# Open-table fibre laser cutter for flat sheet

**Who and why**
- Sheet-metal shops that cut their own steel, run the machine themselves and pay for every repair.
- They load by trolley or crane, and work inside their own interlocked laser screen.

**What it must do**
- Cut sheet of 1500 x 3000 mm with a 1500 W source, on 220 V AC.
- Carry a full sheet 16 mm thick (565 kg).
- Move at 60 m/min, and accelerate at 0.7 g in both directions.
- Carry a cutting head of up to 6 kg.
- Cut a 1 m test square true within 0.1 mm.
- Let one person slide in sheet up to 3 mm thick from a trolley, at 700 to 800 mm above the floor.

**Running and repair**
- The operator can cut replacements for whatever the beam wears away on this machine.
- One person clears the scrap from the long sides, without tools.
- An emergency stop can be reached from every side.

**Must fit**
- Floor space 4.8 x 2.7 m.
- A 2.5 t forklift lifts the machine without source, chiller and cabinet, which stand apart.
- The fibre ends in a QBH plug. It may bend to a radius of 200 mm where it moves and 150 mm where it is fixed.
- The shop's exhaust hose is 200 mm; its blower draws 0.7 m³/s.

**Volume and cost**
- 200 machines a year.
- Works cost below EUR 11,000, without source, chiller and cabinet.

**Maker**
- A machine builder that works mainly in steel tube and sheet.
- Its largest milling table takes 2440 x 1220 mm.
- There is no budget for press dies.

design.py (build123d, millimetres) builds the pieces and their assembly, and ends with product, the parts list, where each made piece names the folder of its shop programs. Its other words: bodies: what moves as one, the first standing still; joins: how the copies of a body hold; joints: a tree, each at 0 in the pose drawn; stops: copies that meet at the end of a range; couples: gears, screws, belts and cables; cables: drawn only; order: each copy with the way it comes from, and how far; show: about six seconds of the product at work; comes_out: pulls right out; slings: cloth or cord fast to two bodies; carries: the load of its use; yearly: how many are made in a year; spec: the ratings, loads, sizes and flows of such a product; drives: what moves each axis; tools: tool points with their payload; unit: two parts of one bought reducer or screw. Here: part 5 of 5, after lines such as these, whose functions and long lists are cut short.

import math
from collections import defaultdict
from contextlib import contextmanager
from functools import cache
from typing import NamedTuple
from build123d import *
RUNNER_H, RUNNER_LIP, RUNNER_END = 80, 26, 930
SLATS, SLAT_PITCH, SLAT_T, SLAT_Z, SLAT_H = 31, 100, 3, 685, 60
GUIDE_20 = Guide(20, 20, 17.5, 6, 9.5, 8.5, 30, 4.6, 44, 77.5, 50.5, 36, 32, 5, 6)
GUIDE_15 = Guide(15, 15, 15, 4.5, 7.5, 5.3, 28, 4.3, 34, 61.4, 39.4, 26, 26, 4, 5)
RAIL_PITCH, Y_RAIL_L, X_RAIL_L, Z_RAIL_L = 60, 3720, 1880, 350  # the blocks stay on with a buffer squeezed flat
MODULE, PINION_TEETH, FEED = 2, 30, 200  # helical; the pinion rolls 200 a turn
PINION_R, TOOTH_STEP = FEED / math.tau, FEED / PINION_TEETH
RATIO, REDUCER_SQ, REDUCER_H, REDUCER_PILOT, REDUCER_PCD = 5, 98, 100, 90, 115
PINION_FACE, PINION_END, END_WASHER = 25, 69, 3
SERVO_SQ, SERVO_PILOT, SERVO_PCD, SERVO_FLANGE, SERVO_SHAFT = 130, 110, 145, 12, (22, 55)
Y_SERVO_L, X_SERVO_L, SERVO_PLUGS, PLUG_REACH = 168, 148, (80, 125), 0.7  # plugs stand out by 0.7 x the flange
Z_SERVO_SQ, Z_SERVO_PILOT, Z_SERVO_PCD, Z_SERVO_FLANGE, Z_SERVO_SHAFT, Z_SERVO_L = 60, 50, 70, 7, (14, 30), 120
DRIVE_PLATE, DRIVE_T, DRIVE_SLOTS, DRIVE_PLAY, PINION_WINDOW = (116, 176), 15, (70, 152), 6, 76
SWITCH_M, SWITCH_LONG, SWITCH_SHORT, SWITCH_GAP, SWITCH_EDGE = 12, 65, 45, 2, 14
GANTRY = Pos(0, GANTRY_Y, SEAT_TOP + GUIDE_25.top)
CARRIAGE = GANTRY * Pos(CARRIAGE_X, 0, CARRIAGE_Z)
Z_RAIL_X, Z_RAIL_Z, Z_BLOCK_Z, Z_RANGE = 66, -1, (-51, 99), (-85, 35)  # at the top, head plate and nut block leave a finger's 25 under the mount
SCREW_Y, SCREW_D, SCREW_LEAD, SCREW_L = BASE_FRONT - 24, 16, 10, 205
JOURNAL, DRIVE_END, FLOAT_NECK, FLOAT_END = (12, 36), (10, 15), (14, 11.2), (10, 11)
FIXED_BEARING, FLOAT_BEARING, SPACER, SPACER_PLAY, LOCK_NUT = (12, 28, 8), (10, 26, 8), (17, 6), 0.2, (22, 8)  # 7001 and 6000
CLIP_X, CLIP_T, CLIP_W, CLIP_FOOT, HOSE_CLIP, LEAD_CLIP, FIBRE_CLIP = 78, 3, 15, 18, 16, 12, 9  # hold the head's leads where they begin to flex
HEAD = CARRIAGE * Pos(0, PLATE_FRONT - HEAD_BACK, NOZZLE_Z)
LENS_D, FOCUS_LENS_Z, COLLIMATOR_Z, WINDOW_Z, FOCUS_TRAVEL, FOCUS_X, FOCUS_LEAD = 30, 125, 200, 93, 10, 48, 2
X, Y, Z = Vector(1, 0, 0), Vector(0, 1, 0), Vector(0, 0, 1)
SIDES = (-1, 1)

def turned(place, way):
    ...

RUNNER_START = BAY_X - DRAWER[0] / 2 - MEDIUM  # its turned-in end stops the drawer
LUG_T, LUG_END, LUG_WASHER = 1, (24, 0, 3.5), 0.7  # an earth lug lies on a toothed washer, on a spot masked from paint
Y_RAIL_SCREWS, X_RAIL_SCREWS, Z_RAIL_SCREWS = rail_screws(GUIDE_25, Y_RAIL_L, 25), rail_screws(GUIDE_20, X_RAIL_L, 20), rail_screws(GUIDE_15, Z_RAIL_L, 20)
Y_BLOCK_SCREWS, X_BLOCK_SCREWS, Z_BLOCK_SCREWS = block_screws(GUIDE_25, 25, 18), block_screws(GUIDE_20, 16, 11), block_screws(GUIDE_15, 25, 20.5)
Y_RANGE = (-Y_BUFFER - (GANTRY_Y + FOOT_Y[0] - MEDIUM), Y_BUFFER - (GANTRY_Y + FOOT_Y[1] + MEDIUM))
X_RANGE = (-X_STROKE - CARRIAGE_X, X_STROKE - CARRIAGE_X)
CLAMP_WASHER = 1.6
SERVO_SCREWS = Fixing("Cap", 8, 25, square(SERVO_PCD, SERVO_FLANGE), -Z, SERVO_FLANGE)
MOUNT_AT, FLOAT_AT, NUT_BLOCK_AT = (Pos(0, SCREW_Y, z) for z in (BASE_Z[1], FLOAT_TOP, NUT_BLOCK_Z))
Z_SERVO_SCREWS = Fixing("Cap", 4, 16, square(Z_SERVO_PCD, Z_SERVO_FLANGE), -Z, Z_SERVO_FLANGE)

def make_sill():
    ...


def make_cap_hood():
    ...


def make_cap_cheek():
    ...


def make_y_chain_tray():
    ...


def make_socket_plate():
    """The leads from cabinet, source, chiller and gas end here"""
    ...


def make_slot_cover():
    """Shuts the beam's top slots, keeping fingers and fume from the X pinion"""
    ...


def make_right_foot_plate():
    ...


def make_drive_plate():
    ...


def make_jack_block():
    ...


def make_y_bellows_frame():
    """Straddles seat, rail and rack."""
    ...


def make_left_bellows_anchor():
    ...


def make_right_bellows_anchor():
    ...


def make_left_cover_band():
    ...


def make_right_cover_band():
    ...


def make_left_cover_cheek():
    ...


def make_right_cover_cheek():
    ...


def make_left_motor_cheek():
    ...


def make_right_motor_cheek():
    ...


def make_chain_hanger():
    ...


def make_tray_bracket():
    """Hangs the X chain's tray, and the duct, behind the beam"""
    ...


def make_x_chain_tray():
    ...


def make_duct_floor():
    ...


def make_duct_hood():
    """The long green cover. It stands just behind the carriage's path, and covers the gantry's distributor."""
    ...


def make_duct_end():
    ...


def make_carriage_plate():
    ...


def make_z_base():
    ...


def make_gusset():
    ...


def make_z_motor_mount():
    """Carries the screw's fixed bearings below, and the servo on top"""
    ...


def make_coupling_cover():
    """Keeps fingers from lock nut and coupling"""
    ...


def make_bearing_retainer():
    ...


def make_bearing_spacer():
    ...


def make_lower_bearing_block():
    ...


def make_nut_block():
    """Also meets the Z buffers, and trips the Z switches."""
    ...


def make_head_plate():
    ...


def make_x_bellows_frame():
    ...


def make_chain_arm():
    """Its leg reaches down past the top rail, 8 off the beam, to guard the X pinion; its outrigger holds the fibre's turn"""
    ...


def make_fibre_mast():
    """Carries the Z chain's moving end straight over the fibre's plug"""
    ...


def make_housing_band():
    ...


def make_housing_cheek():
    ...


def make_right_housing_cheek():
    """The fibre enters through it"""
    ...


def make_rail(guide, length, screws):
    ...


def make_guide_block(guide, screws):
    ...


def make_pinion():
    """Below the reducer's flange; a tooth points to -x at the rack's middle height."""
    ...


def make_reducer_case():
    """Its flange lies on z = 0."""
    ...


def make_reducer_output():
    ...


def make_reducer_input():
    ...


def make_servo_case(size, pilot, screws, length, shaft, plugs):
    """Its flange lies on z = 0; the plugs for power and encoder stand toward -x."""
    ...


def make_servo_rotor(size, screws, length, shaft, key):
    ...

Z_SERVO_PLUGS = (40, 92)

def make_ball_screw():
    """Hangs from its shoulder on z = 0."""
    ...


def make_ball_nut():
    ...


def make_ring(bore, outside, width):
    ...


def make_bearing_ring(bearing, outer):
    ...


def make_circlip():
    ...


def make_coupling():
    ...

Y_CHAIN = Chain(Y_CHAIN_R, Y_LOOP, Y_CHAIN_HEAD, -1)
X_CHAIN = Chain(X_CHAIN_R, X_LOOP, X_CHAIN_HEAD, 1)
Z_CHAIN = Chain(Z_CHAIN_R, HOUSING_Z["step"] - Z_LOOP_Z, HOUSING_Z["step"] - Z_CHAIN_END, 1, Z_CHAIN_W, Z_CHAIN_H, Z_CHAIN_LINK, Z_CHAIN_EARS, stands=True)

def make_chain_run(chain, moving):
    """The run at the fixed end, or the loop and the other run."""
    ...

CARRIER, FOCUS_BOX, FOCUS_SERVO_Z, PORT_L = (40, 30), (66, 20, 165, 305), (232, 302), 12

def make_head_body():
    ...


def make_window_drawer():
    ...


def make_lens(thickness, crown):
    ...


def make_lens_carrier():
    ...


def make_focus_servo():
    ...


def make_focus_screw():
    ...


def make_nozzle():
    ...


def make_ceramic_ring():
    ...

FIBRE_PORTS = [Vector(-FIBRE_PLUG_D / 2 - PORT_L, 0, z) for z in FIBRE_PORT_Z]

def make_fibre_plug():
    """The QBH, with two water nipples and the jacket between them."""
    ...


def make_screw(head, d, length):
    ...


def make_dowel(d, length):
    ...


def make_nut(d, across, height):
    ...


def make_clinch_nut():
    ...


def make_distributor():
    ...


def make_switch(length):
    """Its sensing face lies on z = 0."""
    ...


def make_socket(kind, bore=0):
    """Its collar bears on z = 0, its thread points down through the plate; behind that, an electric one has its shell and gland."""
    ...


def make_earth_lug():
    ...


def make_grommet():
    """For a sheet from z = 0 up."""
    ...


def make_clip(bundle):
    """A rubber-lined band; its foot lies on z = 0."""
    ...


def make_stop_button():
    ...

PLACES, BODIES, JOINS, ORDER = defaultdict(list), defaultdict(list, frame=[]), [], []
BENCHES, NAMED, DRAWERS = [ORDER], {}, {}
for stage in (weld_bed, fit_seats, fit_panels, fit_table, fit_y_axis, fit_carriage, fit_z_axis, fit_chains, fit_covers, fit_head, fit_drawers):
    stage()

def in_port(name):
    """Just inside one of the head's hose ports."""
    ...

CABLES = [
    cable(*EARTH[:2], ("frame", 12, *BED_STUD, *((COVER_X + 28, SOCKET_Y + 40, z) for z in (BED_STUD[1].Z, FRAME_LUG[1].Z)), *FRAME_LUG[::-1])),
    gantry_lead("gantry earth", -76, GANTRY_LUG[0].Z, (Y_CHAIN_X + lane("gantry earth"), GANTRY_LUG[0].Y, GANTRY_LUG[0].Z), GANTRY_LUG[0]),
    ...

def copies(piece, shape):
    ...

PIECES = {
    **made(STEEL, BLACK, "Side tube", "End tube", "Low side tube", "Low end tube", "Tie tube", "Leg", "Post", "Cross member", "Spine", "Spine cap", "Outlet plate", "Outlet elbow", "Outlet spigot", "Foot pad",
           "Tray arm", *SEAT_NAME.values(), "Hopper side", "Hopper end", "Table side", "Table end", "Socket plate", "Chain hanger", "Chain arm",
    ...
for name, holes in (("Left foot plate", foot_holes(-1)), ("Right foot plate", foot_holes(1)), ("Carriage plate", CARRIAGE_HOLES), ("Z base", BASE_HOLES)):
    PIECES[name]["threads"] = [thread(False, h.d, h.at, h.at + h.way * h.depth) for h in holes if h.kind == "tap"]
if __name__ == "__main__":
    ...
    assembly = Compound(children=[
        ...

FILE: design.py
        *copies("Y bellows frame", make_y_bellows_frame()),  # Y bellows frame
        *copies("Right foot plate", make_right_foot_plate()),  # Right foot plate
        *copies("X rail", make_rail(GUIDE_20, X_RAIL_L, X_RAIL_SCREWS)),  # X rail
        *copies("X block", make_guide_block(GUIDE_20, X_BLOCK_SCREWS)),  # X block
        *copies("Slot cover", make_slot_cover()),  # Slot cover
        *copies("Long switch", make_switch(SWITCH_LONG)),  # Long switch
        *copies("Switch nut", make_nut(SWITCH_M, 18, 6)),  # Switch nut
        *copies("Jack block", make_jack_block()),  # Jack block
        *copies("Nut M6", make_nut(6, 10, 5.2)),  # Nut M6
        *copies("Drive plate", make_drive_plate()),  # Drive plate
        *copies("Reducer case", make_reducer_case()),  # Reducer case
        *copies("Reducer output", make_reducer_output()),  # Reducer output
        *copies("Reducer input", make_reducer_input()),  # Reducer input
        *copies("Pinion", make_pinion()),  # Pinion
        *copies("End washer", make_ring(8.4, 32, END_WASHER)),  # End washer
        *copies("Y servo case", make_servo_case(SERVO_SQ, SERVO_PILOT, SERVO_SCREWS, Y_SERVO_L, SERVO_SHAFT, SERVO_PLUGS)),  # Y servo case
        *copies("Y servo rotor", make_servo_rotor(SERVO_SQ, SERVO_SCREWS, Y_SERVO_L, SERVO_SHAFT, key=True)),  # Y servo rotor
        *copies("Clamp washer", make_ring(8.4, 16, CLAMP_WASHER)),  # Clamp washer
        *copies("Carriage plate", make_carriage_plate()),  # Carriage plate
        *copies("Gusset", make_gusset()),  # Gusset
        *copies("Z base", make_z_base()),  # Z base
        *copies("Short switch", make_switch(SWITCH_SHORT)),  # Short switch
        *copies("X servo case", make_servo_case(SERVO_SQ, SERVO_PILOT, SERVO_SCREWS, X_SERVO_L, SERVO_SHAFT, SERVO_PLUGS)),  # X servo case
        *copies("X servo rotor", make_servo_rotor(SERVO_SQ, SERVO_SCREWS, X_SERVO_L, SERVO_SHAFT, key=True)),  # X servo rotor
        *copies("X bellows frame", make_x_bellows_frame()),  # X bellows frame
        *copies("Z rail", make_rail(GUIDE_15, Z_RAIL_L, Z_RAIL_SCREWS)),  # Z rail
        *copies("Z block", make_guide_block(GUIDE_15, Z_BLOCK_SCREWS)),  # Z block
        *copies("Ball screw", make_ball_screw()),  # Ball screw
        *copies("Ball nut", make_ball_nut()),  # Ball nut
        *copies("Nut block", make_nut_block()),  # Nut block
        *copies("Z motor mount", make_z_motor_mount()),  # Z motor mount
        *copies("Fixed bearing inner ring", make_bearing_ring(FIXED_BEARING, outer=False)),  # Fixed bearing inner ring
        *copies("Fixed bearing outer ring", make_bearing_ring(FIXED_BEARING, outer=True)),  # Fixed bearing outer ring
        *copies("Bearing retainer", make_bearing_retainer()),  # Bearing retainer
        *copies("Bearing spacer", make_bearing_spacer()),  # Bearing spacer
        *copies("Lock nut", make_nut(JOURNAL[0], 19, LOCK_NUT[1])),  # Lock nut
        *copies("Coupling", make_coupling()),  # Coupling
        *copies("Coupling cover", make_coupling_cover()),  # Coupling cover
        *copies("Z servo case", make_servo_case(Z_SERVO_SQ, Z_SERVO_PILOT, Z_SERVO_SCREWS, Z_SERVO_L, Z_SERVO_SHAFT, Z_SERVO_PLUGS)),  # Z servo case
        *copies("Z servo rotor", make_servo_rotor(Z_SERVO_SQ, Z_SERVO_SCREWS, Z_SERVO_L, Z_SERVO_SHAFT, key=False)),  # Z servo rotor
        *copies("Lower bearing block", make_lower_bearing_block()),  # Lower bearing block
        *copies("Lower bearing inner ring", make_bearing_ring(FLOAT_BEARING, outer=False)),  # Lower bearing inner ring
        *copies("Lower bearing outer ring", make_bearing_ring(FLOAT_BEARING, outer=True)),  # Lower bearing outer ring
        *copies("Circlip", make_circlip()),  # Circlip
        *copies("Head plate", make_head_plate()),  # Head plate
        *copies("Hose clip", make_clip(HOSE_CLIP)),  # Hose clip
        *copies("Lead clip", make_clip(LEAD_CLIP)),  # Lead clip
        *copies("Fibre clip", make_clip(FIBRE_CLIP)),  # Fibre clip
        *copies("Y chain tray", make_y_chain_tray()),  # Y chain tray
        *copies("Socket plate", make_socket_plate()),  # Socket plate
        *copies("Signal socket", make_socket("Signal")),  # Signal socket
        *copies("Encoder socket", make_socket("Encoder")),  # Encoder socket
        *copies("Stop socket", make_socket("Stop")),  # Stop socket
        *copies("Socket nut M16", make_nut(16, 20, 4)),  # Socket nut M16
        *copies("Power socket", make_socket("Power")),  # Power socket
        *copies("Socket nut M25", make_nut(25, 29, 5)),  # Socket nut M25
        *copies("Hose socket", make_socket("Hose", 2)),  # Hose socket
        *copies("Gas socket", make_socket("Gas", 3)),  # Gas socket
        *copies("Fibre socket", make_socket("Fibre", 4.6)),  # Fibre socket
        *copies("Socket nut M40", make_nut(40, 46, 6)),  # Socket nut M40
        *copies("Earth lug", make_earth_lug()),  # Earth lug
        *copies("Toothed washer", make_ring(6.4, 11, LUG_WASHER)),  # Toothed washer
        *copies("Y chain fixed run", make_chain_run(Y_CHAIN, moving=False)),  # Y chain fixed run
        *copies("Y chain moving run", make_chain_run(Y_CHAIN, moving=True)),  # Y chain moving run
        *copies("Chain hanger", make_chain_hanger()),  # Chain hanger
        *copies("Chain arm", make_chain_arm()),  # Chain arm
        *copies("Distributor", make_distributor()),  # Distributor
        *copies("X chain tray", make_x_chain_tray()),  # X chain tray
        *copies("Tray bracket", make_tray_bracket()),  # Tray bracket
        *copies("Duct floor", make_duct_floor()),  # Duct floor
        *copies("Clinch nut", make_clinch_nut()),  # Clinch nut
        *copies("Grommet", make_grommet()),  # Grommet
        *copies("X chain fixed run", make_chain_run(X_CHAIN, moving=False)),  # X chain fixed run
        *copies("X chain moving run", make_chain_run(X_CHAIN, moving=True)),  # X chain moving run
        *copies("Z chain fixed run", make_chain_run(Z_CHAIN, moving=False)),  # Z chain fixed run
        *copies("Z chain moving run", make_chain_run(Z_CHAIN, moving=True)),  # Z chain moving run
        *copies("Fibre mast", make_fibre_mast()),  # Fibre mast
        *copies("Duct hood", make_duct_hood()),  # Duct hood
        *copies("Duct end", make_duct_end()),  # Duct end
        *copies("Left bellows anchor", make_left_bellows_anchor()),  # Left bellows anchor
        *copies("Left cover band", make_left_cover_band()),  # Left cover band
        *copies("Left cover cheek", make_left_cover_cheek()),  # Left cover cheek
        *copies("Left motor cheek", make_left_motor_cheek()),  # Left motor cheek
        *copies("Right bellows anchor", make_right_bellows_anchor()),  # Right bellows anchor
        *copies("Right cover band", make_right_cover_band()),  # Right cover band
        *copies("Right cover cheek", make_right_cover_cheek()),  # Right cover cheek
        *copies("Right motor cheek", make_right_motor_cheek()),  # Right motor cheek
        *copies("Stop button", make_stop_button()),  # Stop button
        *copies("Stop button nut", make_nut(16, 19, 4)),  # Stop button nut
        *copies("Sill", make_sill()),  # Sill
        *copies("Cap hood", make_cap_hood()),  # Cap hood
        *copies("Cap cheek", make_cap_cheek()),  # Cap cheek
        *copies("Housing band", make_housing_band()),  # Housing band
        *copies("Housing cheek", make_housing_cheek()),  # Housing cheek
        *copies("Right housing cheek", make_right_housing_cheek()),  # Right housing cheek
        *copies("Head body", make_head_body()),  # Head body
        *copies("Window drawer", make_window_drawer()),  # Window drawer
        *copies("Ceramic ring", make_ceramic_ring()),  # Ceramic ring
        *copies("Nozzle", make_nozzle()),  # Nozzle
        *copies("Fibre plug", make_fibre_plug()),  # Fibre plug
        *copies("Lens", make_lens(8, 2)),  # Lens
        *copies("Cover glass", make_lens(4, 0)),  # Cover glass
        *copies("Focus servo", make_focus_servo()),  # Focus servo
        *copies("Lens carrier", make_lens_carrier()),  # Lens carrier
        *copies("Focus screw", make_focus_screw()),  # Focus screw
        *copies("Button screw M5x10", make_screw("Button", 5, 10)),  # Button screw M5x10
        *copies("Button screw M5x12", make_screw("Button", 5, 12)),  # Button screw M5x12
        *copies("Button screw M5x16", make_screw("Button", 5, 16)),  # Button screw M5x16
        *copies("Button screw M5x20", make_screw("Button", 5, 20)),  # Button screw M5x20
        *copies("Button screw M6x12", make_screw("Button", 6, 12)),  # Button screw M6x12
        *copies("Button screw M6x16", make_screw("Button", 6, 16)),  # Button screw M6x16
        *copies("Cap screw M4x16", make_screw("Cap", 4, 16)),  # Cap screw M4x16
        *copies("Cap screw M4x20", make_screw("Cap", 4, 20)),  # Cap screw M4x20
        *copies("Cap screw M4x25", make_screw("Cap", 4, 25)),  # Cap screw M4x25
        *copies("Cap screw M5x16", make_screw("Cap", 5, 16)),  # Cap screw M5x16
        *copies("Cap screw M5x20", make_screw("Cap", 5, 20)),  # Cap screw M5x20
        *copies("Cap screw M5x25", make_screw("Cap", 5, 25)),  # Cap screw M5x25
        *copies("Cap screw M5x50", make_screw("Cap", 5, 50)),  # Cap screw M5x50
        *copies("Cap screw M6x12", make_screw("Cap", 6, 12)),  # Cap screw M6x12
        *copies("Cap screw M6x16", make_screw("Cap", 6, 16)),  # Cap screw M6x16
        *copies("Cap screw M6x20", make_screw("Cap", 6, 20)),  # Cap screw M6x20
        *copies("Cap screw M6x25", make_screw("Cap", 6, 25)),  # Cap screw M6x25
        *copies("Cap screw M6x30", make_screw("Cap", 6, 30)),  # Cap screw M6x30
        *copies("Cap screw M8x16", make_screw("Cap", 8, 16)),  # Cap screw M8x16
        *copies("Cap screw M8x20", make_screw("Cap", 8, 20)),  # Cap screw M8x20
        *copies("Cap screw M8x25", make_screw("Cap", 8, 25)),  # Cap screw M8x25
        *copies("Cap screw M8x30", make_screw("Cap", 8, 30)),  # Cap screw M8x30
        *copies("Cap screw M8x40", make_screw("Cap", 8, 40)),  # Cap screw M8x40
        *copies("Cap screw M10x40", make_screw("Cap", 10, 40)),  # Cap screw M10x40
        *copies("Dowel 6x20", make_dowel(6, 20)),  # Dowel 6x20
        *copies("Dowel 6x30", make_dowel(6, 30)),  # Dowel 6x30
        *copies("Dowel 10x40", make_dowel(10, 40)),  # Dowel 10x40
        *copies("Set screw M6x20", make_screw("Set", 6, 20)),  # Set screw M6x20
        *copies("Set screw M6x25", make_screw("Set", 6, 25)),  # Set screw M6x25
    ])

RACK_DRIVES = {"Y left": ("Y", -1, NAMED["Y rack", -1, -1]), "Y right": ("Y", 1, NAMED["Y rack", 1, -1]), "X": ("X", -1, NAMED["X rack"])}  # axis, sense, rack
GEARED = RATIO * 0.95 / (PINION_R / 1000)  # newtons at the rack for each N m of the motor
REDUCER_PEAK = 100 / (PINION_R / 1000)  # the Y drives are limited to this; their motors would give more
SCREWED = 0.9 * math.tau / (SCREW_LEAD / 1000)
UP = [0, 0, 1]

product = {
    "name": "CNC fibre laser cutting machine 3015, 1500 W",
    "yearly": 200,
    "pieces": PIECES,
    "bodies": dict(BODIES),
    "joins": JOINS,
    "joints": [
        {"name": "Y", "type": "slide", "on": "frame", "moves": "gantry", "at": GANTRY.position, "axis": [0, 1, 0], "range": Y_RANGE},
        {"name": "X", "type": "slide", "on": "gantry", "moves": "carriage", "at": CARRIAGE.position, "axis": [1, 0, 0], "range": X_RANGE},
        {"name": "Z", "type": "slide", "on": "carriage", "moves": "slide", "at": (CARRIAGE * NUT_BLOCK_AT).position, "axis": UP, "range": Z_RANGE},  # the height sensor stops it above the sheet
        {"name": "Focus", "type": "slide", "on": "slide", "moves": "lens", "at": HEAD.position + Z * COLLIMATOR_Z, "axis": UP, "range": [-FOCUS_TRAVEL, FOCUS_TRAVEL]},
        *({"name": f"{name} {part}", "type": "hinge", "on": NAMED[name]["body"], "moves": f"{name} {part}", "at": NAMED[name]["place"].position + Z * height, "axis": UP}
          for name in RACK_DRIVES for part, height in (("pinion", DRIVE_T), ("rotor", DRIVE_T + REDUCER_H))),
        {"name": "Z screw", "type": "hinge", "on": "carriage", "moves": "Z screw", "at": (CARRIAGE * MOUNT_AT).position, "axis": UP},
        {"name": "Focus screw", "type": "hinge", "on": "slide", "moves": "Focus screw", "at": (HEAD * Pos(FOCUS_X, 0, FOCUS_SERVO_Z[0])).position, "axis": UP},
        *({"name": name, "type": "slide", "on": "frame", "moves": name, "at": place.position, "axis": turned(place, X), "range": [0, RUNNER_END - RUNNER_START], "comes_out": True}
          for name, (place, _, _) in DRAWERS.items()),
    ],
    "couples": [
        *({"follows": f"{name} pinion", "drive": axis, "ratio": sense * 360 / FEED, "between": [NAMED[name]["gear"], rack], "unit": True} for name, (axis, sense, rack) in RACK_DRIVES.items()),
        *({"follows": f"{name} rotor", "drive": f"{name} pinion", "ratio": RATIO, "between": [NAMED[name]["hub"], NAMED[name]["output"]], "unit": True} for name in RACK_DRIVES),
        {"follows": "Z screw", "drive": "Z", "ratio": -360 / SCREW_LEAD, "between": ["Ball screw-1", "Ball nut-1"], "unit": True},
        {"follows": "Focus screw", "drive": "Focus", "ratio": -360 / FOCUS_LEAD, "between": ["Focus screw-1", "Lens carrier-1"], "unit": True},
    ],
    "stops": [
        *({"joint": "Y", "at": at, "between": [NAMED["Y frame", 1, e], NAMED["Y buffer", 1, e]]} for e, at in zip(SIDES, Y_RANGE)),
        *({"joint": "X", "at": at, "between": [NAMED["X frame", s], NAMED["X buffer", s]]} for s, at in zip(SIDES, X_RANGE)),
        *({"joint": "Z", "at": at, "between": ["Nut block-1", NAMED[buffers][0]]} for at, buffers in zip(Z_RANGE, ("low buffers", "top buffers"))),
        *({"joint": "Focus", "at": s * FOCUS_TRAVEL, "between": ["Lens carrier-1", "Head body-1"]} for s in SIDES),
        *({"joint": name, "at": 0, "between": between} for name, (_, *between) in DRAWERS.items()),
    ],
    "drives": [
        *({"joint": "Y", "by": NAMED[name]["motor"], "rated": round(7.2 * GEARED), "peak": round(REDUCER_PEAK), "speed": 1000} for name in ("Y left", "Y right")),
        {"joint": "X", "by": NAMED["X"]["motor"], "rated": round(4.8 * GEARED), "peak": round(14.3 * GEARED), "speed": 1000},
        {"joint": "Z", "by": NAMED["Z motor"], "rated": round(1.27 * SCREWED), "peak": round(3.8 * SCREWED), "speed": 500, "brake": True},
        {"joint": "Focus", "by": ["Focus servo-1", "Focus screw-1"], "rated": 50, "peak": 150, "speed": 100},
    ],
    "tools": [{"on": "Nozzle-1", "at": HEAD.position, "payload_kg": 2.4}],  # with the head, the slide's rated 6 kg
    "slings": [[f"{end} rail bellows-{k}", "frame", "gantry"] for end in ("Front", "Rear") for k in (1, 2)] + [[f"{hand} beam bellows-1", "gantry", "carriage"] for hand in ("Left", "Right")],
    # Supply, from the cabinet to the socket plate: 220 V AC through a 32 A breaker for four servo drives; 24 V DC, fused at 1 A for the switches, 1 A for the stop circuit,
    # 1 A for the brake and 3 A for the focus drive. Sockets of one kind have their keys set differently, so each lead fits only its own.
    # Y motors: a 1.5 kW drive each (8.3 A, 25 A peak); left and right power (4 x 1.5 mm2 with earth), left and right encoder (5 V, serial).
    # X motor: 1 kW drive (6 A, 18 A peak); X power (4 x 1.5 mm2), X encoder. Z motor: 400 W drive (2.8 A, 8.4 A peak); Z power (4 x 0.75 mm2), Z encoder.
    # Z brake: 24 V 0.3 A on two more cores of Z power, through the Z drive's brake output in series with the safety relay: it opens only while the motor has torque.
    # Focus servo and encoder: 24 V 2 A drive; focus.
    # Three Y switches and two each for X and Z: through the two sealed distributors, gantry trunk and carriage trunk, to the drives' limit inputs.
    # Height sensor: height (4 cores), to the height controller; when the nozzle touches, or the signal is lost, it lifts Z and halts X and Y.
    # Stop buttons: two on the bed, by the stop leads to the rear panel's socket, in series with the console's, two channels to the safety relay. This cuts the laser's
    # enable and the gas at once, has the drives brake at peak torque, and after 0.3 s drops their contactor and the Z brake (category 1); without power their dynamic
    # brakes short the windings. The open table works inside a screen whose door is in that circuit.
    # Gas (PA12 tube 8 x 5, 25 bar) and water (6 x 4, 2 l/min) run from their unions to the head; the fibre runs unbroken from the source, through all three chains.
    # Earth, 6 mm2: from the cabinet to the socket plate, and from a stud each to bed, gantry and carriage; from the carriage to the head. The sheet is earthed
    # through the bare slats and combs, and the toothed washers of the table's screws.
    "cables": CABLES,
    "order": ORDER,
    "carries": [{"on": [f"Slat-{k + 1}" for k in range(SLATS)], "newtons": 5540}],  # a full sheet, 16 thick
    "show": [
        {"move": {"Y": -600, "X": -300}, "seconds": 1},
        {"move": {"Z": -69, "Focus": -2}, "seconds": 0.6},
        {"move": {"X": 550}, "seconds": 1, "steady": True},
        {"move": {"Y": 900}, "seconds": 1.3, "steady": True},
        {"move": {"X": -300}, "seconds": 1, "steady": True},
        {"move": {"Y": -600}, "seconds": 1.3, "steady": True},
        {"move": {"Z": 0, "Focus": 0}, "seconds": 0.4},
        {"move": {"Y": 0, "X": 0}, "seconds": 0.8},
    ],
    "spec": {"grams": 2150000, "volts": 220, "flows": [  # the mass is an estimate for the machine without source, chiller and cabinet
        {"of": "nitrogen", "bar": 20, "in": in_port("gas"), "out": HEAD.position + Z, "bore": 1.5},
        {"of": "water", "bar": 4, "in": in_port("water in"), "out": in_port("water out"), "bore": 3},
        {"of": "water", "bar": 4, **{end: (HEAD * Pos(port + X * 2)).position for end, port in zip(("in", "out"), FIBRE_PORTS)}, "bore": 3},
    ]},
}
